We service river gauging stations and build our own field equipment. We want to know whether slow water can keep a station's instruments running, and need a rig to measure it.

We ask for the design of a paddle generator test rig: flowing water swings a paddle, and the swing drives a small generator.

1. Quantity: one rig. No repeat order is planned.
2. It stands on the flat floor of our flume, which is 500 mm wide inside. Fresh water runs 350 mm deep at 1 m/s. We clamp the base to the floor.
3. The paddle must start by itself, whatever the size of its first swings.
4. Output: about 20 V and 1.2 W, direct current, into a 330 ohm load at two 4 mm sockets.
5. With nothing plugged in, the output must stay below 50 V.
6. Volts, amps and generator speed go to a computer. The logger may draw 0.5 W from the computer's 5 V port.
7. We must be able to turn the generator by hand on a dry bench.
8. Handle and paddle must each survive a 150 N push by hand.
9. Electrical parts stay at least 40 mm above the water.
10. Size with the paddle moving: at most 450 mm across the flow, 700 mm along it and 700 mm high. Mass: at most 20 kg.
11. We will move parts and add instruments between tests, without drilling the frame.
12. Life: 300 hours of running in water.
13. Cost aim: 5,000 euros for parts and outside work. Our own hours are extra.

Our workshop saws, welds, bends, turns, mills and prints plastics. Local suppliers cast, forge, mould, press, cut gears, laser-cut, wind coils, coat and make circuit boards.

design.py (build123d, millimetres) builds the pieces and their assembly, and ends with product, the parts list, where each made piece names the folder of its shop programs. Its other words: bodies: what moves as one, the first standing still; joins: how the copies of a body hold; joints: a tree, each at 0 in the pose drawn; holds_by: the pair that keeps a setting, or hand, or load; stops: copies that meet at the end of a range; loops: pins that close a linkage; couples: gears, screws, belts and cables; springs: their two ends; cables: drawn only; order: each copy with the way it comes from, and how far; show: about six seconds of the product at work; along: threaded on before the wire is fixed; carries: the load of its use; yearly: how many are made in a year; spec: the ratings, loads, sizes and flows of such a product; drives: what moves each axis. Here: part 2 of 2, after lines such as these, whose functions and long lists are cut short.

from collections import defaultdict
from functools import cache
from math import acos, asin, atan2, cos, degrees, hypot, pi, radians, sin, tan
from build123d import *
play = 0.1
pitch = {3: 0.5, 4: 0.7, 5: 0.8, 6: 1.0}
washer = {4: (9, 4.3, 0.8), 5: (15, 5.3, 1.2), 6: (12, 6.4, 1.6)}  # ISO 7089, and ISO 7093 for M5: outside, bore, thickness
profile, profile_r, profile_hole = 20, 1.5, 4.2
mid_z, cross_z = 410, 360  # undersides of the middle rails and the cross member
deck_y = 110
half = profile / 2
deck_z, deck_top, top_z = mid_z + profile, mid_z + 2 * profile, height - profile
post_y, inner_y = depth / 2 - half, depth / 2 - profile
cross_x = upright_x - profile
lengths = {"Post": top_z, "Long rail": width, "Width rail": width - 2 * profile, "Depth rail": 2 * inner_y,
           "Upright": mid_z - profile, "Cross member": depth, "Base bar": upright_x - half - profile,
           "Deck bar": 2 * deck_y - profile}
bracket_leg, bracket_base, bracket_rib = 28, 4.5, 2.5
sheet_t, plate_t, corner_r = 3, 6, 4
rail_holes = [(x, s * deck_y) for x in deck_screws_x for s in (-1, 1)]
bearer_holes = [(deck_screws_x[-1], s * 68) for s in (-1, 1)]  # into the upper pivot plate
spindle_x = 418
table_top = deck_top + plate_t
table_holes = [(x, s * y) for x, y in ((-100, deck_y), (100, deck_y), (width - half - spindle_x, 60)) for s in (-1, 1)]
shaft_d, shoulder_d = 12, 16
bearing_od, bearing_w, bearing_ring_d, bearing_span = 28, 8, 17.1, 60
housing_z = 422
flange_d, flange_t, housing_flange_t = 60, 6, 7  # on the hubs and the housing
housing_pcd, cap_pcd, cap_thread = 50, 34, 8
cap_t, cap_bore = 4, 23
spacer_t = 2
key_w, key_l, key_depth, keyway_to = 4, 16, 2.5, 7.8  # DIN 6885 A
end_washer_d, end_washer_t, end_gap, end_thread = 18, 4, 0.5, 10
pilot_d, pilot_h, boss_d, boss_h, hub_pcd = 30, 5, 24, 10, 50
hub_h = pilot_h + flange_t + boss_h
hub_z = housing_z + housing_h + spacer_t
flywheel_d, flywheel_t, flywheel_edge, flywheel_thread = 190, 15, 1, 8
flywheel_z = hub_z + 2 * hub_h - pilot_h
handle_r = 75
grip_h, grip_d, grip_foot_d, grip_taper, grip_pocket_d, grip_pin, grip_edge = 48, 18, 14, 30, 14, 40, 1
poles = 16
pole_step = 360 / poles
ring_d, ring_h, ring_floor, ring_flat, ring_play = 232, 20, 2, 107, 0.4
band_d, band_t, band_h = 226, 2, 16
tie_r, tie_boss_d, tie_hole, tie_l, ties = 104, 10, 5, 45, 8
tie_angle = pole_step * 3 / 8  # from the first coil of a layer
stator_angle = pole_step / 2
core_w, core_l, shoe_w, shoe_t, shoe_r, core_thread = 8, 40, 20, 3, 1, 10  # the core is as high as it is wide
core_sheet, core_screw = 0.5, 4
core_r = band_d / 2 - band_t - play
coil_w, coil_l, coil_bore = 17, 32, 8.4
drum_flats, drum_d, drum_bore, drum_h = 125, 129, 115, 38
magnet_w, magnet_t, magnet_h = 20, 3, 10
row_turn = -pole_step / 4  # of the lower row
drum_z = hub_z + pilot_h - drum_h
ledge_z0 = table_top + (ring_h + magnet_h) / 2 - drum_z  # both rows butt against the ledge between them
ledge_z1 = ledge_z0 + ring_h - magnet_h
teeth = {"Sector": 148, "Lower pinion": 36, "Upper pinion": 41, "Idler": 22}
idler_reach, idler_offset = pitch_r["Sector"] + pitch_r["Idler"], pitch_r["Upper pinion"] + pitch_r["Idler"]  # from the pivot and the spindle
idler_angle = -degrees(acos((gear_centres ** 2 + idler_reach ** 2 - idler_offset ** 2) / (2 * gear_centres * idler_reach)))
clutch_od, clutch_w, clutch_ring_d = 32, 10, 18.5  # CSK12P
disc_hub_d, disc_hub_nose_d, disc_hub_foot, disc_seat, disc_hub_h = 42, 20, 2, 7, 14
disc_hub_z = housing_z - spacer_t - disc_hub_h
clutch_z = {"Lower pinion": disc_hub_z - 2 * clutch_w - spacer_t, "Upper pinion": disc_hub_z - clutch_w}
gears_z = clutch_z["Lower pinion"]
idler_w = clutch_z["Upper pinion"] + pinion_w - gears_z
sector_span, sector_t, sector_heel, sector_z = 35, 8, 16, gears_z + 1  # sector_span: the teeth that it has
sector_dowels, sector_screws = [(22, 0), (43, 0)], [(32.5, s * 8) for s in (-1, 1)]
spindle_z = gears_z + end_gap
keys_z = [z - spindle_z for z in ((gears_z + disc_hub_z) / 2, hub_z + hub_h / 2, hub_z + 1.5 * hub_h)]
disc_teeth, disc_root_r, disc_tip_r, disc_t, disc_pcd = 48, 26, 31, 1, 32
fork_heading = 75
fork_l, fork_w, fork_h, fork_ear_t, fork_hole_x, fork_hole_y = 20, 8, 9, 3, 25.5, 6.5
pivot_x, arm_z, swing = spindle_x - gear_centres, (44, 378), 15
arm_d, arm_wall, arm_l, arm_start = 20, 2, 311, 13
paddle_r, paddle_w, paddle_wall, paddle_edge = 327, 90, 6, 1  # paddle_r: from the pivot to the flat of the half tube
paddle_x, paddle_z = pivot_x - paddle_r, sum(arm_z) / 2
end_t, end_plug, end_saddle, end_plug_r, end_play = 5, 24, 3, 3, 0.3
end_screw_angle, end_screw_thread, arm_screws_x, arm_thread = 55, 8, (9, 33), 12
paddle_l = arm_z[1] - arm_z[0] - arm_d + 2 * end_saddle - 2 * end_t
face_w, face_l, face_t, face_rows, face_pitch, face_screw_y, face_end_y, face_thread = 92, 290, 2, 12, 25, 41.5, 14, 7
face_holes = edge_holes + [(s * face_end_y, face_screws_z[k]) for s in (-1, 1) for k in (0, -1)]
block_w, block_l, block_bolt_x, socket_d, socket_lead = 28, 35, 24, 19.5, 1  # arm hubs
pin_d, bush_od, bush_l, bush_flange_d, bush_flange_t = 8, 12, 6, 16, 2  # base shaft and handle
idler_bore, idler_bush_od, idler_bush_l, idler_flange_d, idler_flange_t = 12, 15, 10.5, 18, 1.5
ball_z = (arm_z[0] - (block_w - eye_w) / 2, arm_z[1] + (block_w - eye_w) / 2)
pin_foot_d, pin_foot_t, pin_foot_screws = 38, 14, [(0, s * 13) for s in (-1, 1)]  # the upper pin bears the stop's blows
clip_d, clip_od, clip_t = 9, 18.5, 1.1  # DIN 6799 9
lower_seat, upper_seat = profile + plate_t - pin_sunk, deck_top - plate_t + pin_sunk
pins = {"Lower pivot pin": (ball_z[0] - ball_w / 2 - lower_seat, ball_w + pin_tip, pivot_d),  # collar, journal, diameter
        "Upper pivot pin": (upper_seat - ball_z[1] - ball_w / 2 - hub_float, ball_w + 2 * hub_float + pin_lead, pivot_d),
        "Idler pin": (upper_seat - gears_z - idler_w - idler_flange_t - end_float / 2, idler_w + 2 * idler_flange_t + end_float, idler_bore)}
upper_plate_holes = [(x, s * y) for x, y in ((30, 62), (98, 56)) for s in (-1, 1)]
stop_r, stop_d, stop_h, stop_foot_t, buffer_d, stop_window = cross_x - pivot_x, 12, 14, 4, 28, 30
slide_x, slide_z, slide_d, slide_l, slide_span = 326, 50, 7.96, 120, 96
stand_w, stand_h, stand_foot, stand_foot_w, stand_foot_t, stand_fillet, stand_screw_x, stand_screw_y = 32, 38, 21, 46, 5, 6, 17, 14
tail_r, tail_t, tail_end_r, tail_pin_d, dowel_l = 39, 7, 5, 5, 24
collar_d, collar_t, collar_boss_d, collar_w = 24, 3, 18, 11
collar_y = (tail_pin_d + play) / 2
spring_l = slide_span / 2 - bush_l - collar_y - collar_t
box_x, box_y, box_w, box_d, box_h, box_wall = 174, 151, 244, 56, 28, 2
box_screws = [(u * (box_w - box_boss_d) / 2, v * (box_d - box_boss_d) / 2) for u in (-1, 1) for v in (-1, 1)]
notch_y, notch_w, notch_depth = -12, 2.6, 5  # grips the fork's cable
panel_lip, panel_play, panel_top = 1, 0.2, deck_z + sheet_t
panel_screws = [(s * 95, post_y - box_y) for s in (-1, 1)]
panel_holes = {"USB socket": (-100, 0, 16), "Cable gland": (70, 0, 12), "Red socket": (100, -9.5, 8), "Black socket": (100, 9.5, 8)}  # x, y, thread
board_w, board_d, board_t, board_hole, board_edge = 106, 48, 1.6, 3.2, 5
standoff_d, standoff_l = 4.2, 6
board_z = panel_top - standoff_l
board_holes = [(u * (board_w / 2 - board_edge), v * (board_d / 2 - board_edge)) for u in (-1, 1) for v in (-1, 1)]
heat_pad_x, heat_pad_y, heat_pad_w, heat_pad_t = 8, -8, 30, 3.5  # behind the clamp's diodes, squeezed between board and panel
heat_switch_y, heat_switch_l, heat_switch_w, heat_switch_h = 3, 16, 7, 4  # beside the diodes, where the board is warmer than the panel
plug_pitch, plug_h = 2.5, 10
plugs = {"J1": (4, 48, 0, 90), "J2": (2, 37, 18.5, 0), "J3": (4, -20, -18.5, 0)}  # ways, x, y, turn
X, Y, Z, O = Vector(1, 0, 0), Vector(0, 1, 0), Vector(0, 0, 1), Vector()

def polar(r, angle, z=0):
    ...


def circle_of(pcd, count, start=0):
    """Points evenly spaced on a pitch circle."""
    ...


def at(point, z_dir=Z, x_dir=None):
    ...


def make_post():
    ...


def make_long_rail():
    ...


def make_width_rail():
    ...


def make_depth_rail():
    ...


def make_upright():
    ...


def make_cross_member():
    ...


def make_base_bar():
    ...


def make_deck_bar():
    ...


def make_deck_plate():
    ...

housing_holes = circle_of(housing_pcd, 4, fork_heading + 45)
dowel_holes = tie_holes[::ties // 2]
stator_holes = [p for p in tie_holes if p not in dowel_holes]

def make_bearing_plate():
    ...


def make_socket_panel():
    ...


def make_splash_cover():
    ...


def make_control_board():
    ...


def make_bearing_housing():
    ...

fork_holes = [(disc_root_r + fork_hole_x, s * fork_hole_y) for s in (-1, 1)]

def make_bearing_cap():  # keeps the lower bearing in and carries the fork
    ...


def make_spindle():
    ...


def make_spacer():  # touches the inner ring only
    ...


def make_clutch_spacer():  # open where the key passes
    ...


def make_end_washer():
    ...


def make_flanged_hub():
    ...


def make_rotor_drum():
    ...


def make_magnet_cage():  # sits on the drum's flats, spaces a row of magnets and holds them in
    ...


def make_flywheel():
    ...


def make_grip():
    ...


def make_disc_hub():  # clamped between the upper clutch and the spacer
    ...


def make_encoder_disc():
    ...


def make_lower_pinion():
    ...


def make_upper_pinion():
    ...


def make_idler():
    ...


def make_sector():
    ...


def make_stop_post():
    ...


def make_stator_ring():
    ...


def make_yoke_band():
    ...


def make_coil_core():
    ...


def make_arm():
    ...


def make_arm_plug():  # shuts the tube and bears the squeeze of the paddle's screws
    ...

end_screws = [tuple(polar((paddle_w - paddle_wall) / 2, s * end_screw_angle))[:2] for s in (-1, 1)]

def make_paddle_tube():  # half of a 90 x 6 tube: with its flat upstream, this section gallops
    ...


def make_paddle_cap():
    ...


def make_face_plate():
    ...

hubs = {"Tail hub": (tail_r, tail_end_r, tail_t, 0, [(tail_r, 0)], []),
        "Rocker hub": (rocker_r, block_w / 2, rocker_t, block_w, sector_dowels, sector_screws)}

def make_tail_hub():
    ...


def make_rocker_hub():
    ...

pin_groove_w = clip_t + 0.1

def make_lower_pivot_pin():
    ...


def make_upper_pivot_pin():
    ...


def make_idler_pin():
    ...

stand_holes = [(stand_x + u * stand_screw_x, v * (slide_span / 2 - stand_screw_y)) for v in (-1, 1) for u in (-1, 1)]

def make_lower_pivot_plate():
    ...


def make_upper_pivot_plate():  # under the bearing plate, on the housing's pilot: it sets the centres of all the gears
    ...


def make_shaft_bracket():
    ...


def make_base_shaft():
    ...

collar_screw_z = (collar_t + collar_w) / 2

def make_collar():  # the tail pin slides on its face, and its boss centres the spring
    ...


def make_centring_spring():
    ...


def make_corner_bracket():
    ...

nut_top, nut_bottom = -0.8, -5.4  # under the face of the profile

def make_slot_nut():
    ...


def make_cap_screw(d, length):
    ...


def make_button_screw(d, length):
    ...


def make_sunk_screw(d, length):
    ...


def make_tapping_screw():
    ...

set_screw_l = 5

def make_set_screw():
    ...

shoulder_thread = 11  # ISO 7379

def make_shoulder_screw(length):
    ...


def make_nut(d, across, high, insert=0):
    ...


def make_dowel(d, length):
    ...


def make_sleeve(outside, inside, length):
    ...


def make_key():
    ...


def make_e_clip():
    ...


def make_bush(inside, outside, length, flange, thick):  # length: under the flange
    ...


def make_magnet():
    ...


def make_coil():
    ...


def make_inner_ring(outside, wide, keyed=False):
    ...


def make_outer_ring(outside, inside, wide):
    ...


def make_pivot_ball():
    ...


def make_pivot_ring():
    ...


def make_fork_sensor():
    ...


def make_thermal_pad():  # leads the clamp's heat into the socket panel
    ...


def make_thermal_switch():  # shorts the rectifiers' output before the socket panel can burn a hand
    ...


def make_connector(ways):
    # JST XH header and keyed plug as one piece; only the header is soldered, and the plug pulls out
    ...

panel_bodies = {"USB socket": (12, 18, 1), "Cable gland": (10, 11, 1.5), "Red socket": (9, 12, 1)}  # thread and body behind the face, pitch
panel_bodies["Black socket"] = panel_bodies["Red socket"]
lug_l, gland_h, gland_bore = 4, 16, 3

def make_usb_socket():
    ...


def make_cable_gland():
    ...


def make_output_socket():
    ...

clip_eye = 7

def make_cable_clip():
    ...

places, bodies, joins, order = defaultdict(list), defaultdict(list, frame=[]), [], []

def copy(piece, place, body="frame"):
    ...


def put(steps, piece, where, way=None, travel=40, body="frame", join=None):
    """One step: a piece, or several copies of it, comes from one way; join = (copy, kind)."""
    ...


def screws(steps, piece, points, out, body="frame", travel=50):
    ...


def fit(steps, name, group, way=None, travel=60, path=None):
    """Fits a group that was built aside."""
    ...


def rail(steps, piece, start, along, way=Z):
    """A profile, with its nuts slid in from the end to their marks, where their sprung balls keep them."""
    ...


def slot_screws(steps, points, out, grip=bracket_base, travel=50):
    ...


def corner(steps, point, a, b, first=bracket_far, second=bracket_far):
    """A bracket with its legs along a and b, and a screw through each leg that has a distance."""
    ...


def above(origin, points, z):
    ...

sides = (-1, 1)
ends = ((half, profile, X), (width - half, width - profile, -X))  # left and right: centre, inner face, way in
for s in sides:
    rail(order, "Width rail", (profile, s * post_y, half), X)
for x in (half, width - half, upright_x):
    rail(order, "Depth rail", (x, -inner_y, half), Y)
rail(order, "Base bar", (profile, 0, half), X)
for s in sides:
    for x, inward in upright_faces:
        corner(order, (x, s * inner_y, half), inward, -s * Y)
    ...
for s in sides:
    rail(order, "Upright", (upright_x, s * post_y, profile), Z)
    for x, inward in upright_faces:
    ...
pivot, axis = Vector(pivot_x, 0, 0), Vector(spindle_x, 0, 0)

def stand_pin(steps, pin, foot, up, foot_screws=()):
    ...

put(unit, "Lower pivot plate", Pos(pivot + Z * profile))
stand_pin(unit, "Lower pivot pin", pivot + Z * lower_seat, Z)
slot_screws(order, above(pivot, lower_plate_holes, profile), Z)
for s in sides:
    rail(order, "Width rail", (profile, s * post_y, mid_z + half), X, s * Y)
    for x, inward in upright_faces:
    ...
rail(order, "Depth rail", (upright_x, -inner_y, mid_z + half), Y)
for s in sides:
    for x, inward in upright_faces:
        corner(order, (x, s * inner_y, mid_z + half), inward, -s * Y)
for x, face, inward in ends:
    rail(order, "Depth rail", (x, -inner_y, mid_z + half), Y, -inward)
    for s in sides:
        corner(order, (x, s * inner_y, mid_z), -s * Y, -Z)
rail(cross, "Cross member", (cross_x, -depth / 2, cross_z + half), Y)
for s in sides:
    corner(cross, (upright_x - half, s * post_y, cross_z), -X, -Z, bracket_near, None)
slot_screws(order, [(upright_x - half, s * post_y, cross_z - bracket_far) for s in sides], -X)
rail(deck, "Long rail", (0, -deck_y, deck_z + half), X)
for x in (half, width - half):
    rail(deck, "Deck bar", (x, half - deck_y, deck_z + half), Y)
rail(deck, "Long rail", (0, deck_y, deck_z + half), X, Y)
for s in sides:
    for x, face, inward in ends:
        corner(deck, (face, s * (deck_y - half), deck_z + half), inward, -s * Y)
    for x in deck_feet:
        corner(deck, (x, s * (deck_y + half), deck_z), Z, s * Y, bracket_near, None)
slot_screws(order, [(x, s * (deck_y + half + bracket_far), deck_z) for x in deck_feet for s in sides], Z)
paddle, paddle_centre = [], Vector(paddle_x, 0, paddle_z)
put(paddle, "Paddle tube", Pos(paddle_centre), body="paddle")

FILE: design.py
for s in sides:
    put(paddle, "Paddle cap", at(paddle_centre + s * Z * paddle_l / 2, s * Z, X), s * Z, body="paddle")
    screws(paddle, "Cap screw M3x12", above(paddle_centre, end_screws, paddle_z + s * (paddle_l / 2 + end_t)), s * Z, "paddle")
put(paddle, "Face plate", at(paddle_centre, -X, -Y), -X, body="paddle")
screws(paddle, "Button screw M3x8", [paddle_centre + (-face_t, y, z) for y, z in face_holes], -X, "paddle")
for s, z, ball, piece in zip(sides, arm_z, ball_z, hubs):
    arm = []
    hub = put(arm, piece, Pos(pivot_x, 0, z - block_w / 2), body="paddle")
    rings = [copy("Pivot bearing ring", Pos(pivot + Z * ball), "paddle"), copy("Pivot bearing ball", Pos(pivot + Z * ball))]
    arm.append({"put": rings, "from": s * Z, "travel": 30})
    joins.append([rings[0], hub, "press"])
    if piece == "Tail hub":
        put(arm, "Dowel 5x24", at((pivot_x + tail_r, 0, z - block_w / 2)), Z, body="paddle", join=(hub, "press"))
    else:
        put(arm, "Dowel 5x24", [at(p) for p in above(pivot, sector_dowels, sector_z + sector_t - dowel_l)], Z, body="paddle", join=(hub, "press"))
        put(arm, "Sector", Pos(pivot + Z * sector_z), Z, body="paddle")
        screws(arm, "Button screw M5x16", above(pivot, sector_screws, sector_z + sector_t), Z, "paddle")
    put(arm, "Arm", at((pivot_x - arm_start, 0, z), -X, Z), -X, body="paddle")
    screws(arm, "Cap screw M5x35", [(pivot_x - block_bolt_x, block_w / 2, z)], Y, "paddle")
    screws(arm, "Lock nut M5", [(pivot_x - block_bolt_x, -block_w / 2, z)], -Y, "paddle")
    put(arm, "Arm plug", at((pivot_x - arm_start - arm_l, 0, z), -X, Z), -X, 50, "paddle")
    fit(paddle, f"arm with {piece.lower()}", arm, s * Z)
    screws(paddle, "Button screw M4x30", [(paddle_x + x, 0, z + s * arm_d / 2) for x in arm_screws_x], s * Z, "paddle")
fit(order, "paddle with arms", paddle, path=[Z * 12, -X * 420])

# Swing stop
stop, stop_foot = [], Vector(cross_x, 0, cross_z + profile)
put(stop, "Stop post", Pos(stop_foot))
put(stop, "Buffer", Pos(stop_foot + Z * stop_foot_t), Z)
fit(order, "stop post with buffer", stop, path=[Z * 15, -X * 10, Z * 60])
screws(order, "Washer M5", [stop_foot + Z * stop_h], Z)  # keeps the buffer on
screws(order, "Cap screw M5x45", [stop_foot + Z * (stop_h + washer[5][2])], Z)
screws(order, "Washer M5", [stop_foot - Z * profile], -Z)
screws(order, "Lock nut M5", [stop_foot - Z * (profile + washer[5][2])], -Z)

key_angle = 60
handle_angle = key_angle - 90
keyed = polar(1, key_angle)
idler = pivot + polar(idler_reach, idler_angle)


def meshing(name, driver, phase, heading):
    """Where a tooth of a gear stands, if one of its driver stands at phase and the gear lies toward heading."""
    return heading + 180 + (180 - (phase - heading) * teeth[driver]) / teeth[name]


phases = {"Lower pinion": meshing("Lower pinion", "Sector", 0, 0), "Idler": meshing("Idler", "Sector", 0, idler_angle)}
phases["Upper pinion"] = meshing("Upper pinion", "Idler", phases["Idler"], degrees(atan2(-idler.Y, spindle_x - idler.X)))


def on_axis(z, angle=key_angle, way=Z):
    return at(axis + Z * z, way, polar(1, angle))


def ring_of(points, angle, z):
    """Points of a piece on the spindle's axis, turned by angle."""
    return [axis + polar(hypot(x, y), angle + degrees(atan2(y, x)), z) for x, y in points]


def bearing(steps, z, way):
    rings = [copy("Bearing inner ring", on_axis(z), "spindle"), copy("Bearing outer ring", on_axis(z))]
    steps.append({"put": rings, "from": way, "travel": 80})
    joins.append([rings[0], "Spindle-1", "press"])


def key(steps, z):
    put(steps, "Key", at(axis + Z * (spindle_z + z) + keyed * (shaft_d / 2 - key_depth), keyed, Z), keyed, 10, "spindle")


def end_washer(steps, z, way):
    put(steps, "End washer", on_axis(z, way=way), way, body="spindle")
    screws(steps, "Countersunk screw M4x12", [axis + Z * z + way * end_washer_t], way, "spindle")


# Bearing plate with upper pivot, spindle, speed sensor and gears
table, hanger, disc, bushed, cap_z = [], [], [], [], housing_z - cap_t
put(table, "Bearing plate", Pos(spindle_x, 0, deck_top))
put(table, "Dowel 4x45", [at(p) for p in above(axis, dowel_holes, table_top + 2 * ring_h - tie_l)], Z, join=("Bearing plate-1", "press"))
put(table, "Bearing housing", on_axis(housing_z, fork_heading), Z, 60)
screws(table, "Cap screw M5x12", above(axis, housing_holes, table_top + housing_flange_t), Z)
put(hanger, "Upper pivot plate", at(pivot + Z * deck_top, -Z, X))
stand_pin(hanger, "Upper pivot pin", pivot + Z * upper_seat, -Z, pin_foot_screws)
stand_pin(hanger, "Idler pin", idler + Z * upper_seat, -Z)
fit(table, "upper pivot", hanger, -Z)
screws(table, "Cap screw M5x10", above(pivot, upper_plate_holes, deck_top - bracket_base), -Z)
bearing(table, housing_z, -Z)
put(table, "Bearing cap", on_axis(cap_z, fork_heading), -Z)
screws(table, "Countersunk screw M3x10", ring_of(circle_of(cap_pcd, 4, 45), fork_heading, cap_z), -Z)
put(table, "Spindle", on_axis(spindle_z), Z, 120, "spindle")
bearing(table, housing_z + bearing_span, Z)
put(table, "Spacer", on_axis(housing_z - spacer_t), -Z, body="spindle")
put(disc, "Disc hub", on_axis(disc_hub_z), body="spindle")
put(disc, "Encoder disc", on_axis(disc_hub_z + disc_seat), Z, body="spindle")
screws(disc, "Button screw M3x5", ring_of(circle_of(disc_pcd, 2, 90), key_angle, disc_hub_z + disc_seat + disc_t), Z, "spindle")
fit(table, "hub with disc", disc, -Z)
fork_way = polar(1, fork_heading)
put(table, "Fork sensor", at(axis + fork_way * disc_root_r + Z * cap_z, Z, fork_way), fork_way)
screws(table, "Cap screw M3x6", ring_of(fork_holes, fork_heading, cap_z - fork_ear_t), -Z)
key(table, keys_z[0])
for name in ("Upper pinion", "Lower pinion"):  # both clutches the same way up: they grip when their pinion turns anticlockwise, seen from above
    clutch, place = [], on_axis(clutch_z[name], phases[name])
    gear = put(clutch, name, place, body=name.lower())
    rings = [copy("Clutch outer ring", place, name.lower()), copy("Clutch inner ring", on_axis(clutch_z[name]), "spindle")]
    clutch.append({"put": rings, "from": -Z, "travel": 30})
    joins.append([rings[0], gear, "press"])
    fit(table, name.lower() + " with clutch", clutch, -Z)
    if name == "Upper pinion":
        put(table, "Clutch spacer", on_axis(gears_z + clutch_w), -Z, body="spindle")
end_washer(table, gears_z, -Z)
gear = put(bushed, "Idler", at(idler + Z * gears_z, Z, polar(1, phases["Idler"])), body="idler")
for s in sides:
    put(bushed, "Idler bush", at(idler + Z * (gears_z + (1 + s) * idler_w / 2), s * Z), s * Z, body="idler", join=(gear, "press"))
fit(table, "bushed idler", bushed, -Z)
put(table, "E-clip", at(idler + Z * (upper_seat - sum(pins["Idler pin"][:2]) - (pin_groove_w - clip_t) / 2), -Z, Y), -Y, 20)
fork_clip = Vector(340, 86, deck_top)
put(table, "Cable clip", at(fork_clip, -Z, X), -Z, join=("Bearing plate-1", "glue"))
fit(order, "spindle unit", table, Z, 220)  # the upper pin enters its bearing, and the gears slide into mesh
slot_screws(order, above(axis, table_holes, deck_top), Z)

# Spring unit: its brackets are squeezed together, against 60 N, to meet their holes
springs, slide, slide_centre = [], [], Vector(slide_x, 0, slide_z)
put(slide, "Base shaft", at(slide_centre, Y), body="base shaft")
for s in sides:
    out, stand = s * Y, []
    put(slide, "Collar", at(slide_centre + out * collar_y, out, Z), out, slide_l, "base shaft")
    screws(slide, "Set screw M4x5", [slide_centre + out * (collar_y + collar_screw_z) + Z * (slide_d / 2 + set_screw_l)], Z, "base shaft")
    seat = slide_centre + out * (collar_y + collar_t)
    name = put(slide, "Centring spring", at(seat, out), out, slide_l, "base shaft")
    springs.append({"copy": name, "from": ["base shaft", seat], "to": ["frame", seat + out * spring_l]})
    name = put(stand, "Shaft bracket", at((slide_x, s * slide_span / 2, profile + plate_t), Z, -s * X))
    put(stand, "Flanged bush", at(slide_centre + out * (slide_span / 2 - bush_l), -out), -out, join=(name, "press"))
    fit(slide, f"bushed {name}".replace("-", " "), stand, out)
fit(order, "spring unit", slide, path=[Z * 60, -Y * 300])
screws(order, "Cap screw M4x10", above(pivot, stand_holes, profile + plate_t + stand_foot_t), Z)

# Stator: the upper layer lies face down on the lower
layers = [(table_top, Z, stator_angle), (table_top + 2 * ring_h, -Z, stator_angle + 2 * tie_angle)]
for name, (z, up, start) in zip(("lower", "upper"), layers):
    layer, centre = [], axis + Z * z + up * ring_h / 2
    ring = put(layer, "Stator ring", on_axis(z, start, up))
    put(layer, "Yoke band", on_axis(z + up.Z * ring_floor, start, up), up, join=(ring, "glue"))  # bedded in epoxy once the cores are in
    for out in (polar(1, start + k * pole_step) for k in range(poles)):
        coil = put(layer, "Coil", at(centre + out * (ring_flat - coil_l), out, Z), up)
        put(layer, "Coil core", at(centre + out * core_r, out, Z), -out, core_l + 5, join=(coil, "glue"))
        screws(layer, f"Cap screw M{core_screw}x10", [centre + out * band_d / 2], out)  # 0.3 N m, with thread locker
    fit(order, name + " stator layer", layer, Z, 200)
screws(order, "Washer M4", above(axis, stator_holes, table_top + 2 * ring_h), Z)
screws(order, "Cap screw M4x45", above(axis, stator_holes, table_top + 2 * ring_h + washer[4][2]), Z)

# Rotor, flywheel and handle
rotor, wheel = [], []
put(order, "Spacer", on_axis(hub_z - spacer_t), Z, 60, "spindle")
key(order, keys_z[1])
key(order, keys_z[2])
put(rotor, "Rotor drum", on_axis(drum_z), body="spindle")
for z, turn, way in ((ledge_z0 - magnet_h, row_turn, -Z), (ledge_z1, 0, Z)):  # north and south face outward in turn
    put(rotor, "Magnet cage", on_axis(drum_z + z, key_angle + turn), way, body="spindle", join=("Rotor drum-1", "glue"))
    put(rotor, "Magnet", [on_axis(drum_z + z, key_angle + turn + k * pole_step) * Pos(drum_flats / 2, 0) for k in range(poles)], way,
        body="spindle", join=("Rotor drum-1", "glue"))
put(rotor, "Flanged hub", on_axis(hub_z), Z, body="spindle")
screws(rotor, "Cap screw M4x10", ring_of(circle_of(hub_pcd, 6), key_angle, hub_z + pilot_h + flange_t), Z, "spindle")
fit(order, "rotor", rotor, Z, 150)
put(wheel, "Flywheel", on_axis(flywheel_z, handle_angle), body="spindle")
put(wheel, "Flanged hub", on_axis(hub_z + 2 * hub_h, way=-Z), -Z, body="spindle")
screws(wheel, "Cap screw M4x12", ring_of(circle_of(hub_pcd, 6), key_angle, flywheel_z - flange_t), -Z, "spindle")
fit(order, "flywheel with hub", wheel, Z, 100)
end_washer(order, hub_z + 2 * hub_h, Z)
handle = axis + polar(handle_r, handle_angle, flywheel_z + flywheel_t + washer[6][2])
screws(order, "Washer M6", [handle - Z * washer[6][2]], Z, "spindle")  # keeps the screw's narrow shoulder off the aluminium
put(order, "Grip", at(handle + Z * play), Z, body="grip")
screws(order, "Handle screw", [handle], Z, "spindle")

# Deck plate, and the socket panel with the board and its cover
put(order, "Deck plate", Pos(0, 0, deck_top), Z, 200)
slot_screws(order, above(O, rail_holes, deck_top), Z, sheet_t)
screws(order, "Cap screw M5x8", above(O, bearer_holes, deck_top + sheet_t), Z)
lead_clip = Vector(314, deck_y, deck_z)
put(order, "Cable clip", at(lead_clip, -Z, Y), -Z, 20, join=("Long rail-2", "glue"))
panel, board, box, board_face = [], [], Vector(box_x, box_y, 0), board_z - board_t
put(panel, "Socket panel", Pos(box + Z * deck_z))
put(panel, "Standoff", [at(p, -Z) for p in above(box, board_holes, panel_top)], Z, join=("Socket panel-1", "press"))
for name, (x, y, d) in panel_holes.items():
    put(panel, name, Pos(box + (x, y, panel_top)), Z)
    put(panel, f"Panel nut M{d}", at(box + (x, y, deck_z), -Z, X), -Z)
put(panel, "Thermal pad", at(box + (heat_pad_x, heat_pad_y, deck_z), -Z, X), -Z, join=("Socket panel-1", "glue"))
put(board, "Control board", at(box + Z * board_z, -Z, X))
for ways, x, y, turn in plugs.values():
    put(board, f"Connector {ways} way", at(box + (x, y, board_face), -Z, polar(1, turn)), -Z, join=("Control board-1", "solder"))
put(board, "Thermal switch", at(box + (heat_pad_x, heat_switch_y, board_face), -Z, X), -Z, join=("Control board-1", "solder"))
fit(panel, "board with connectors", board, -Z)
screws(panel, "Cap screw M3x6", above(box, board_holes, board_face), -Z)
put(panel, "Splash cover", Pos(box + Z * (deck_z - box_h)), -Z)
screws(panel, "Tapping screw 2.9x9.5", above(box, box_screws, panel_top), Z)
fit(order, "panel with board", panel, Z, 200)
slot_screws(order, above(box, panel_screws, deck_z), Z, sheet_t)

# Top frame
for s in sides:
    rail(order, "Long rail", (0, s * post_y, top_z + half), X)
    for x, face, inward in ends:
        corner(order, (face, s * post_y, top_z), inward, -Z)
for x, face, inward in ends[:1]:  # open at the handle's end, where a rail would trap fingers against the grip
    rail(order, "Depth rail", (x, -inner_y, top_z + half), Y)
    for s in sides:
        corner(order, (x, s * inner_y, top_z), -s * Y, -Z)
        corner(order, (face, s * inner_y, top_z + half), inward, -s * Y)


# ---------------------------------------------------------------- wiring

def wire(d, colour, *stations):
    """A cable on the frame through (point, direction) stations."""
    return {"d": d, "finish": colour, "through": [["frame", Vector(p), Vector(way).normalized()] for p, way in stations]}


def plug_pin(ref, pin=None):
    """Where a wire leaves a plug; without a pin, the middle of the plug."""
    ways, x, y, turn = plugs[ref]
    return box + (x, y, board_face - plug_h) + polar(plug_pitch * (pin - (ways + 1) / 2) if pin else 0, turn)


def behind(name):
    """The inner end of a part in the panel."""
    return box + (*panel_holes[name][:2], panel_top - panel_bodies[name][1])


def output_wire(pin, name, colour):
    start, end = plug_pin("J2", pin), behind(name) - Z * lug_l
    lane = Vector(0, 2 * pin - 3, -7)
    return wire(1.4, colour, (start, -Z), (start + X * 8 + lane, X), (start + X * 32 + lane, X), (end + (-8, 0, -8), X), (end, Z))


def usb_lead():
    start, end = behind("USB socket") + (7, 0, 3), box + (-board_w / 2, 0, board_face - 6)
    return wire(3, "black plastic", (start, X), (end - X * 22, X), (end, X))


def fork_cable():
    start, end = axis + fork_way * (disc_root_r + fork_l) + Z * (cap_z - 2 * fork_h / 3), plug_pin("J3")
    high, low, notch = fork_clip - Z * clip_eye, lead_clip - Z * clip_eye, box + (box_w / 2, notch_y, deck_z - notch_depth + notch_w / 2)
    lane = Vector(0, end.Y, end.Z - 8.5)
    return wire(2.5, "grey plastic", (start, fork_way), (start + fork_way * 14, fork_way), (high + (82, 0, -16), (-0.8, 0.2, 0.7)),
                (high + X * 44, -X), (high - X * 4, -X), (high + (-24, 2, -13), (-0.3, 0.5, -0.8)), (low - Y * 6, Y), (low + Y * 12, Y),
                (notch + X * 3, -X), (notch - X * 5, -X), (notch + (-36, -6, -9), (-1, -0.1, -0.5)), (lane + X * (box_x + 50), -X),
                (lane + X * (end.X + 9), -X), (end, Z))


def coil_side(layer, k, side, r=90):
    """Where a coil's lead leaves it, on its clockwise (-1) or anticlockwise (1) side."""
    z, up, start = layers[layer]
    angle = start + k * pole_step
    return axis + Z * z + up * ring_h / 2 + polar(r, angle) + polar(side * coil_w / 2, angle + 90), polar(1, angle + 90)


def stator_lead(pin, layer, k, side):
    r = 78 + 4 * pin
    start, way = coil_side(layer, k, side, r)
    top, lane = table_top + 2 * ring_h, 0.6 * (2 * pin - 5)
    end, gland = plug_pin("J1", pin), behind("Cable gland") + polar(0.7, 90 * pin)
    return wire(0.8, "copper", (start, way * side), (axis + polar(r, lead_angle, start.Z + 7), Z), (axis + polar(r, lead_angle, top - 2), Z),
                ((318, 62 + lane, top + 4), (-1, 0.6, -0.1)), ((285, 90 + lane, top - 14), (-1, 1, -0.5)),
                ((gland.X + 8, gland.Y - 14 + lane, panel_top + gland_h + 14), (-0.6, 1, -0.5)),
                ((gland.X, gland.Y, panel_top + gland_h + 2), -Z), (gland - Z * 2, -Z), (end + (11, 0, -6), -X), (end, Z))


last_coil = (6, 5)  # of each layer; its series winding begins at the next one
lead_angle = stator_angle + last_coil[0] * pole_step + tie_angle

# Generator: each layer's sixteen coils in series, every second one reversed; 30 V peak at 60 rpm behind 147 ohms, through the gland to J1 ->
# a rectifier each -> thermal switch across their output, closing at 50 deg C -> diode that keeps the reservoir from emptying through it ->
# reservoir and 30 V 15 W clamp (dump load) -> J2 -> output sockets, 0.5 A at most; volts to the logger's input A0 and amps to A1.
# Logger: 5 V 0.1 A from a computer, through the panel's USB socket and its lead, which plugs into the Nano.
# Fork: 5 V 20 mA on J3, a four-core cable, to input D2; 48 pulses a turn. There is no motor, brake or fan.
cables = [
    output_wire(1, "Red socket", "red plastic"), output_wire(2, "Black socket", "black plastic"), usb_lead(), fork_cable(),
    *[stator_lead(2 * layer + 1 + n, layer, last_coil[layer] + n, 1 - 2 * n) for layer in (0, 1) for n in (0, 1)],
    *[wire(0.8, "copper", coil_side(layer, k, 1), coil_side(layer, k + 1, -1)) for layer in (0, 1) for k in range(poles) if k != last_coil[layer]],
]


def placed(piece, shape):
    return [place * shape for place in places[piece]]


if __name__ == "__main__":
    assembly = Compound(children=[
        *placed("Post", make_post()),  # Post
        *placed("Long rail", make_long_rail()),  # Long rail
        *placed("Width rail", make_width_rail()),  # Width rail
        *placed("Depth rail", make_depth_rail()),  # Depth rail
        *placed("Upright", make_upright()),  # Upright
        *placed("Cross member", make_cross_member()),  # Cross member
        *placed("Base bar", make_base_bar()),  # Base bar
        *placed("Deck bar", make_deck_bar()),  # Deck bar
        *placed("Deck plate", make_deck_plate()),  # Deck plate
        *placed("Bearing plate", make_bearing_plate()),  # Bearing plate
        *placed("Socket panel", make_socket_panel()),  # Socket panel
        *placed("Splash cover", make_splash_cover()),  # Splash cover
        *placed("Control board", make_control_board()),  # Control board
        *placed("Bearing housing", make_bearing_housing()),  # Bearing housing
        *placed("Bearing cap", make_bearing_cap()),  # Bearing cap
        *placed("Spindle", make_spindle()),  # Spindle
        *placed("Spacer", make_spacer()),  # Spacer
        *placed("Clutch spacer", make_clutch_spacer()),  # Clutch spacer
        *placed("End washer", make_end_washer()),  # End washer
        *placed("Flanged hub", make_flanged_hub()),  # Flanged hub
        *placed("Rotor drum", make_rotor_drum()),  # Rotor drum
        *placed("Magnet cage", make_magnet_cage()),  # Magnet cage
        *placed("Flywheel", make_flywheel()),  # Flywheel
        *placed("Grip", make_grip()),  # Grip
        *placed("Disc hub", make_disc_hub()),  # Disc hub
        *placed("Encoder disc", make_encoder_disc()),  # Encoder disc
        *placed("Sector", make_sector()),  # Sector
        *placed("Lower pinion", make_lower_pinion()),  # Lower pinion
        *placed("Upper pinion", make_upper_pinion()),  # Upper pinion
        *placed("Idler", make_idler()),  # Idler
        *placed("Stop post", make_stop_post()),  # Stop post
        *placed("Stator ring", make_stator_ring()),  # Stator ring
        *placed("Yoke band", make_yoke_band()),  # Yoke band
        *placed("Coil core", make_coil_core()),  # Coil core
        *placed("Arm", make_arm()),  # Arm
        *placed("Arm plug", make_arm_plug()),  # Arm plug
        *placed("Paddle tube", make_paddle_tube()),  # Paddle tube
        *placed("Paddle cap", make_paddle_cap()),  # Paddle cap
        *placed("Face plate", make_face_plate()),  # Face plate
        *placed("Tail hub", make_tail_hub()),  # Tail hub
        *placed("Rocker hub", make_rocker_hub()),  # Rocker hub
        *placed("Lower pivot pin", make_lower_pivot_pin()),  # Lower pivot pin
        *placed("Upper pivot pin", make_upper_pivot_pin()),  # Upper pivot pin
        *placed("Idler pin", make_idler_pin()),  # Idler pin
        *placed("Lower pivot plate", make_lower_pivot_plate()),  # Lower pivot plate
        *placed("Upper pivot plate", make_upper_pivot_plate()),  # Upper pivot plate
        *placed("Shaft bracket", make_shaft_bracket()),  # Shaft bracket
        *placed("Base shaft", make_base_shaft()),  # Base shaft
        *placed("Collar", make_collar()),  # Collar
        *placed("Centring spring", make_centring_spring()),  # Centring spring
        *placed("Corner bracket", make_corner_bracket()),  # Corner bracket
        *placed("Slot nut", make_slot_nut()),  # Slot nut
        *placed("Bearing inner ring", make_inner_ring(bearing_ring_d, bearing_w)),  # Bearing inner ring
        *placed("Bearing outer ring", make_outer_ring(bearing_od, bearing_ring_d, bearing_w)),  # Bearing outer ring
        *placed("Flanged bush", make_bush(pin_d, bush_od, bush_l, bush_flange_d, bush_flange_t)),  # Flanged bush
        *placed("Idler bush", make_bush(idler_bore, idler_bush_od, idler_bush_l, idler_flange_d, idler_flange_t)),  # Idler bush
        *placed("Pivot bearing ball", make_pivot_ball()),  # Pivot bearing ball
        *placed("Pivot bearing ring", make_pivot_ring()),  # Pivot bearing ring
        *placed("Clutch inner ring", make_inner_ring(clutch_ring_d, clutch_w, keyed=True)),  # Clutch inner ring
        *placed("Clutch outer ring", make_outer_ring(clutch_od, clutch_ring_d, clutch_w)),  # Clutch outer ring
        *placed("Buffer", make_sleeve(buffer_d, stop_d, stop_h - stop_foot_t)),  # Buffer
        *placed("Key", make_key()),  # Key
        *placed("Magnet", make_magnet()),  # Magnet
        *placed("Coil", make_coil()),  # Coil
        *placed("Fork sensor", make_fork_sensor()),  # Fork sensor
        *placed("Connector 2 way", make_connector(2)),  # Connector 2 way
        *placed("Connector 4 way", make_connector(4)),  # Connector 4 way
        *placed("USB socket", make_usb_socket()),  # USB socket
        *placed("Cable gland", make_cable_gland()),  # Cable gland
        *placed("Red socket", make_output_socket()),  # Red socket
        *placed("Black socket", make_output_socket()),  # Black socket
        *placed("Cable clip", make_cable_clip()),  # Cable clip
        *placed("Thermal pad", make_thermal_pad()),  # Thermal pad
        *placed("Thermal switch", make_thermal_switch()),  # Thermal switch
        *placed("Standoff", make_sleeve(standoff_d, 3, standoff_l)),  # Standoff
        *placed("Cap screw M3x6", make_cap_screw(3, 6)),  # Cap screw M3x6
        *placed("Cap screw M3x12", make_cap_screw(3, 12)),  # Cap screw M3x12
        *placed("Cap screw M4x10", make_cap_screw(4, 10)),  # Cap screw M4x10
        *placed("Cap screw M4x12", make_cap_screw(4, 12)),  # Cap screw M4x12
        *placed("Cap screw M4x45", make_cap_screw(4, tie_l)),  # Cap screw M4x45
        *placed("Cap screw M5x8", make_cap_screw(5, 8)),  # Cap screw M5x8
        *placed("Cap screw M5x10", make_cap_screw(5, 10)),  # Cap screw M5x10
        *placed("Cap screw M5x12", make_cap_screw(5, 12)),  # Cap screw M5x12
        *placed("Cap screw M5x35", make_cap_screw(5, 35)),  # Cap screw M5x35
        *placed("Cap screw M5x45", make_cap_screw(5, 45)),  # Cap screw M5x45
        *placed("Button screw M3x5", make_button_screw(3, 5)),  # Button screw M3x5
        *placed("Button screw M3x8", make_button_screw(3, 8)),  # Button screw M3x8
        *placed("Button screw M4x30", make_button_screw(4, 30)),  # Button screw M4x30
        *placed("Button screw M5x16", make_button_screw(5, 16)),  # Button screw M5x16
        *placed("Countersunk screw M3x10", make_sunk_screw(3, 10)),  # Countersunk screw M3x10
        *placed("Countersunk screw M4x12", make_sunk_screw(4, 12)),  # Countersunk screw M4x12
        *placed("Countersunk screw M5x12", make_sunk_screw(5, 12)),  # Countersunk screw M5x12
        *placed("Tapping screw 2.9x9.5", make_tapping_screw()),  # Tapping screw 2.9x9.5
        *placed("Washer M4", make_sleeve(*washer[4])),  # Washer M4
        *placed("Washer M5", make_sleeve(*washer[5])),  # Washer M5
        *placed("Washer M6", make_sleeve(*washer[6])),  # Washer M6
        *placed("Set screw M4x5", make_set_screw()),  # Set screw M4x5
        *placed("Handle screw", make_shoulder_screw(grip_pin)),  # Handle screw
        *placed("Lock nut M5", make_nut(5, 8, 4.7, 1.5)),  # Lock nut M5
        *placed("Panel nut M8", make_nut(8, 13, 4)),  # Panel nut M8
        *placed("Panel nut M12", make_nut(12, 18, 6)),  # Panel nut M12
        *placed("Panel nut M16", make_nut(16, 24, 8)),  # Panel nut M16
        *placed("Dowel 4x45", make_dowel(4, tie_l)),  # Dowel 4x45
        *placed("Dowel 5x24", make_dowel(tail_pin_d, dowel_l)),  # Dowel 5x24
        *placed("E-clip", make_e_clip()),  # E-clip
    ])


def thread(d, start, end, male=False, fine=None):
    return {"male": male, "d": d, "pitch": fine or pitch[d], "from": start, "to": end}


def panel_part(name, bought, finish, grams):
    length, _, fine = panel_bodies[name]
    return {"bought": bought, "finish": finish, "grams": grams, "threads": [thread(panel_holes[name][2], O, -Z * length, True, fine)]}


made = {
    ("aluminium 6063-T6", "anodised aluminium"): [*lengths],
    ("aluminium 6063-T6", "aluminium"): ["Paddle tube"],
    ("aluminium 5052-H32", "polished aluminium"): ["Deck plate"],
    ("aluminium 5052-H32", "aluminium"): ["Socket panel"],
    ("aluminium 6061-T6", "polished aluminium"): ["Flywheel"],
    ("aluminium 6061-T6", "aluminium"): ["Bearing plate", "Bearing housing", "Bearing cap", "Flanged hub", "Disc hub", "Paddle cap", "Tail hub",
                                         "Rocker hub", "Lower pivot plate", "Upper pivot plate", "Shaft bracket", "Arm plug"],
    ("aluminium 6061-T6", "black anodised aluminium"): ["Sector"],
    ("brass C360", "brass"): ["Idler"],
    ("phosphor bronze", "bronze"): ["Collar"],
    ("steel C45", "blackened steel"): ["Spindle"],
    ("mild steel S235", "blackened steel"): ["Rotor drum"],
    ("electrical steel M400-50A", "grey paint"): ["Coil core"],
    ("steel DC01", "zinc steel"): ["Yoke band"],
    ("stainless steel 303", "stainless steel"): ["Spacer", "End washer", *pins, "Base shaft", *clutch_z, "Stop post"],
    ("stainless steel 304", "stainless steel"): ["Encoder disc", "Centring spring", "Clutch spacer"],
    ("stainless steel 304", "polished stainless steel"): ["Arm"],
    ("acetal (POM)", "black plastic"): ["Grip"],
    ("PA12", "#ece6d4 plastic"): ["Stator ring"],
    ("PA12", "black plastic"): ["Magnet cage", "Splash cover"],
    ("phenolic laminate", "#5a3e32 plastic"): ["Face plate"],
    ("FR4", "green plastic"): ["Control board"],
}
standards = {"Cap screw": "ISO4762", "Button screw": "ISO7380", "Countersunk screw": "ISO10642", "Set screw": "ISO4026", "Lock nut": "ISO7040",
             "Washer": "ISO7089", "Dowel": "ISO2338", "Tapping screw": "TAPPING"}
clutch_unit = {"bought": "one-way sprag clutch bearing CSK12P-2RS, 12 x 32 x 10, keyed bore, 9.3 N m", "finish": "steel"}
pivot_unit = {"bought": "spherical plain bearing GE10C, 10 x 19 x 9, stainless, PTFE-lined", "finish": "stainless steel"}

show_swings = [swing * share for share in (0.5, 1, 0.5, -0.5, -1, -0.5) * 5]
show_turn = swing * teeth["Sector"] / teeth["Lower pinion"]

product = {
    "name": "Paddle generator test rig",
    "yearly": 1,
    "pieces": {
        **{name: {"folder": name.lower().replace(" ", "_"), "material": material, "finish": finish} for (material, finish), names in made.items() for name in names},
        **{name: {"bought": f"{standards[kind]} {size}", "finish": "stainless steel"} for name in places for kind, _, size in [name.rpartition(" ")] if kind in standards},
        **{f"Panel nut M{d}": {"bought": f"ISO4035 M{d}x{panel_bodies[name][2]}"} for name, (_, _, d) in panel_holes.items()},
        "Washer M5": {"bought": "large washer ISO 7093 M5, 15 x 5.3 x 1.2", "material": "stainless steel 304", "finish": "stainless steel", "grams": 1.5},
        "E-clip": {"bought": "DIN6799 9", "finish": "stainless steel"},
        "Standoff": {"bought": f"STANDOFF M3x{standoff_l}"},
        "Bearing inner ring": {"bought": "BEARING 6001"},
        "Bearing outer ring": {"bought": "BEARING 6001"},
        "Clutch inner ring": {**clutch_unit, "grams": 15},
        "Clutch outer ring": {**clutch_unit, "grams": 25},
        "Pivot bearing ball": {**pivot_unit, "grams": 6},
        "Pivot bearing ring": {**pivot_unit, "grams": 5},
        "Buffer": {"bought": "rubber buffer sleeve 28 x 12 x 10, 80 Shore A", "material": "rubber EPDM", "finish": "black rubber", "grams": 6},
        "Corner bracket": {"bought": "die-cast corner bracket 28 x 28 for 20 mm profile", "material": "aluminium A380", "finish": "aluminium", "grams": 14},
        "Slot nut": {"bought": "spring-ball slot nut M5 for 6 mm slot", "material": "stainless steel 304", "finish": "stainless steel", "grams": 2,
                     "threads": [thread(5, Z * nut_top, Z * nut_bottom)]},
        "Flanged bush": {"bought": "flanged sintered bronze bush 8 x 12 x 8", "material": "sintered bronze", "finish": "bronze", "grams": 4},

        "Idler bush": {"bought": "flanged sintered bronze bush 12 x 15 x 12", "material": "sintered bronze", "finish": "bronze", "grams": 6},
        "Key": {"bought": "parallel key DIN 6885 A 4 x 4 x 16", "material": "steel C45", "finish": "steel", "grams": 2},
        "Handle screw": {"bought": "shoulder screw ISO 7379 8 x 40, M6, class 12.9, with locking patch", "material": "alloy steel 42CrMo4",
                         "finish": "blackened steel", "grams": 23, "threads": [thread(6, O, -Z * shoulder_thread, True)]},
        "Magnet": {"bought": "block magnet NdFeB N42 20 x 10 x 3", "finish": "nickel", "grams": 4.5},
        "Coil": {"bought": "self-bonded coil, 800 turns of 0.3 mm enamelled copper, square bore", "material": "copper", "finish": "copper", "grams": 26},
        "Fork sensor": {"bought": "optical fork sensor 5 V, 3 mm gap, IP64, with lead", "finish": "black plastic", "grams": 3},
        "Connector 2 way": {"bought": "JST XH connector 2 way 3 A, header and keyed plug", "finish": "white plastic", "grams": 0.5},
        "Connector 4 way": {"bought": "JST XH connector 4 way 3 A, header and keyed plug", "finish": "white plastic", "grams": 1},
        "USB socket": panel_part("USB socket", "USB-C panel socket M16, IP67, 5 V 1 A, with lead and mini-B plug", "black plastic", 12),
        "Cable gland": panel_part("Cable gland", "cable gland M12 with four-hole seal", "nickel", 12),
        "Red socket": panel_part("Red socket", "insulated 4 mm socket 60 V 10 A, red", "red plastic", 4),
        "Black socket": panel_part("Black socket", "insulated 4 mm socket 60 V 10 A, black", "black plastic", 4),
        "Thermal pad": {"bought": "self-adhesive insulating thermal gap pad 30 x 30 x 3.5, conductivity 3 W/mK, 20 Shore 00", "material": "silicone",
                        "finish": "grey rubber", "grams": 9},
        "Thermal switch": {"bought": "bimetal thermal switch, normally open, closes at 50 deg C, 48 V DC 2 A", "finish": "black plastic", "grams": 1},
        "Cable clip": {"bought": "self-adhesive cable clip", "material": "PA6", "finish": "white plastic", "grams": 1},
    },
    "bodies": bodies,
    "joins": joins,
    "joints": [
        {"name": "swing", "type": "hinge", "on": "frame", "moves": "paddle", "at": pivot + Z * ball_z[1], "axis": Z, "range": [-swing, swing],
         "holds_by": "load"},
        *[{"name": name.lower(), "type": "hinge", "on": "frame", "moves": name.lower(), "at": axis + Z * (z + clutch_w / 2), "axis": Z}
          for name, z in clutch_z.items()],
        {"name": "idler", "type": "hinge", "on": "frame", "moves": "idler", "at": idler + Z * (gears_z + idler_w / 2), "axis": Z},
        # driven through the clutches by whichever pinion turns anticlockwise, and free to overrun it: it has no fixed ratio to either
        {"name": "spindle", "type": "hinge", "on": "frame", "moves": "spindle", "at": axis + Z * table_top, "axis": Z},
        {"name": "grip", "type": "hinge", "on": "spindle", "moves": "grip", "at": handle + Z * grip_pin / 2, "axis": Z},
        # the tail pin gives it 10 each way; it is also free to turn in its bushes
        {"name": "base shaft", "type": "slide", "on": "frame", "moves": "base shaft", "at": slide_centre, "axis": Y},
    ],
    "stops": [{"joint": "swing", "at": s * swing, "between": ["Sector-1", "Buffer-1"]} for s in sides],
    "loops": [{"between": ["base shaft", "paddle"], "type": "slot", "at": [pivot_x + tail_r, 0, slide_z], "axis": Z, "along": X}],
    "couples": [{"follows": gear.lower(), "drive": joint, "ratio": -teeth[driver] / teeth[gear], "between": [f"{gear}-1", f"{driver}-1"]}
                for gear, driver, joint in (("Lower pinion", "Sector", "swing"), ("Idler", "Sector", "swing"), ("Upper pinion", "Idler", "idler"))],
    "drives": [],  # the flow drives it: there is no motor
    "springs": springs,
    "cables": cables,
    "order": order,
    "show": [{"move": {"swing": angle, "spindle": k * show_turn}, "seconds": 0.2, "steady": True} for k, angle in enumerate(show_swings, 1)],
    "carries": [{"on": ["Face plate-1"], "newtons": 30, "way": X}],  # water at 1 m/s
    "spec": {"grams": 16300, "volts": 5, "watts": 0.5,
             "loads": [{"on": "Grip-1", "newtons": 150, "way": polar(1, handle_angle + 90), "at": handle + Z * grip_h / 2},
                       {"on": "Paddle tube-1", "newtons": 150, "way": Y, "at": paddle_centre + X * paddle_w / 4}]},  # a hand's full force
}
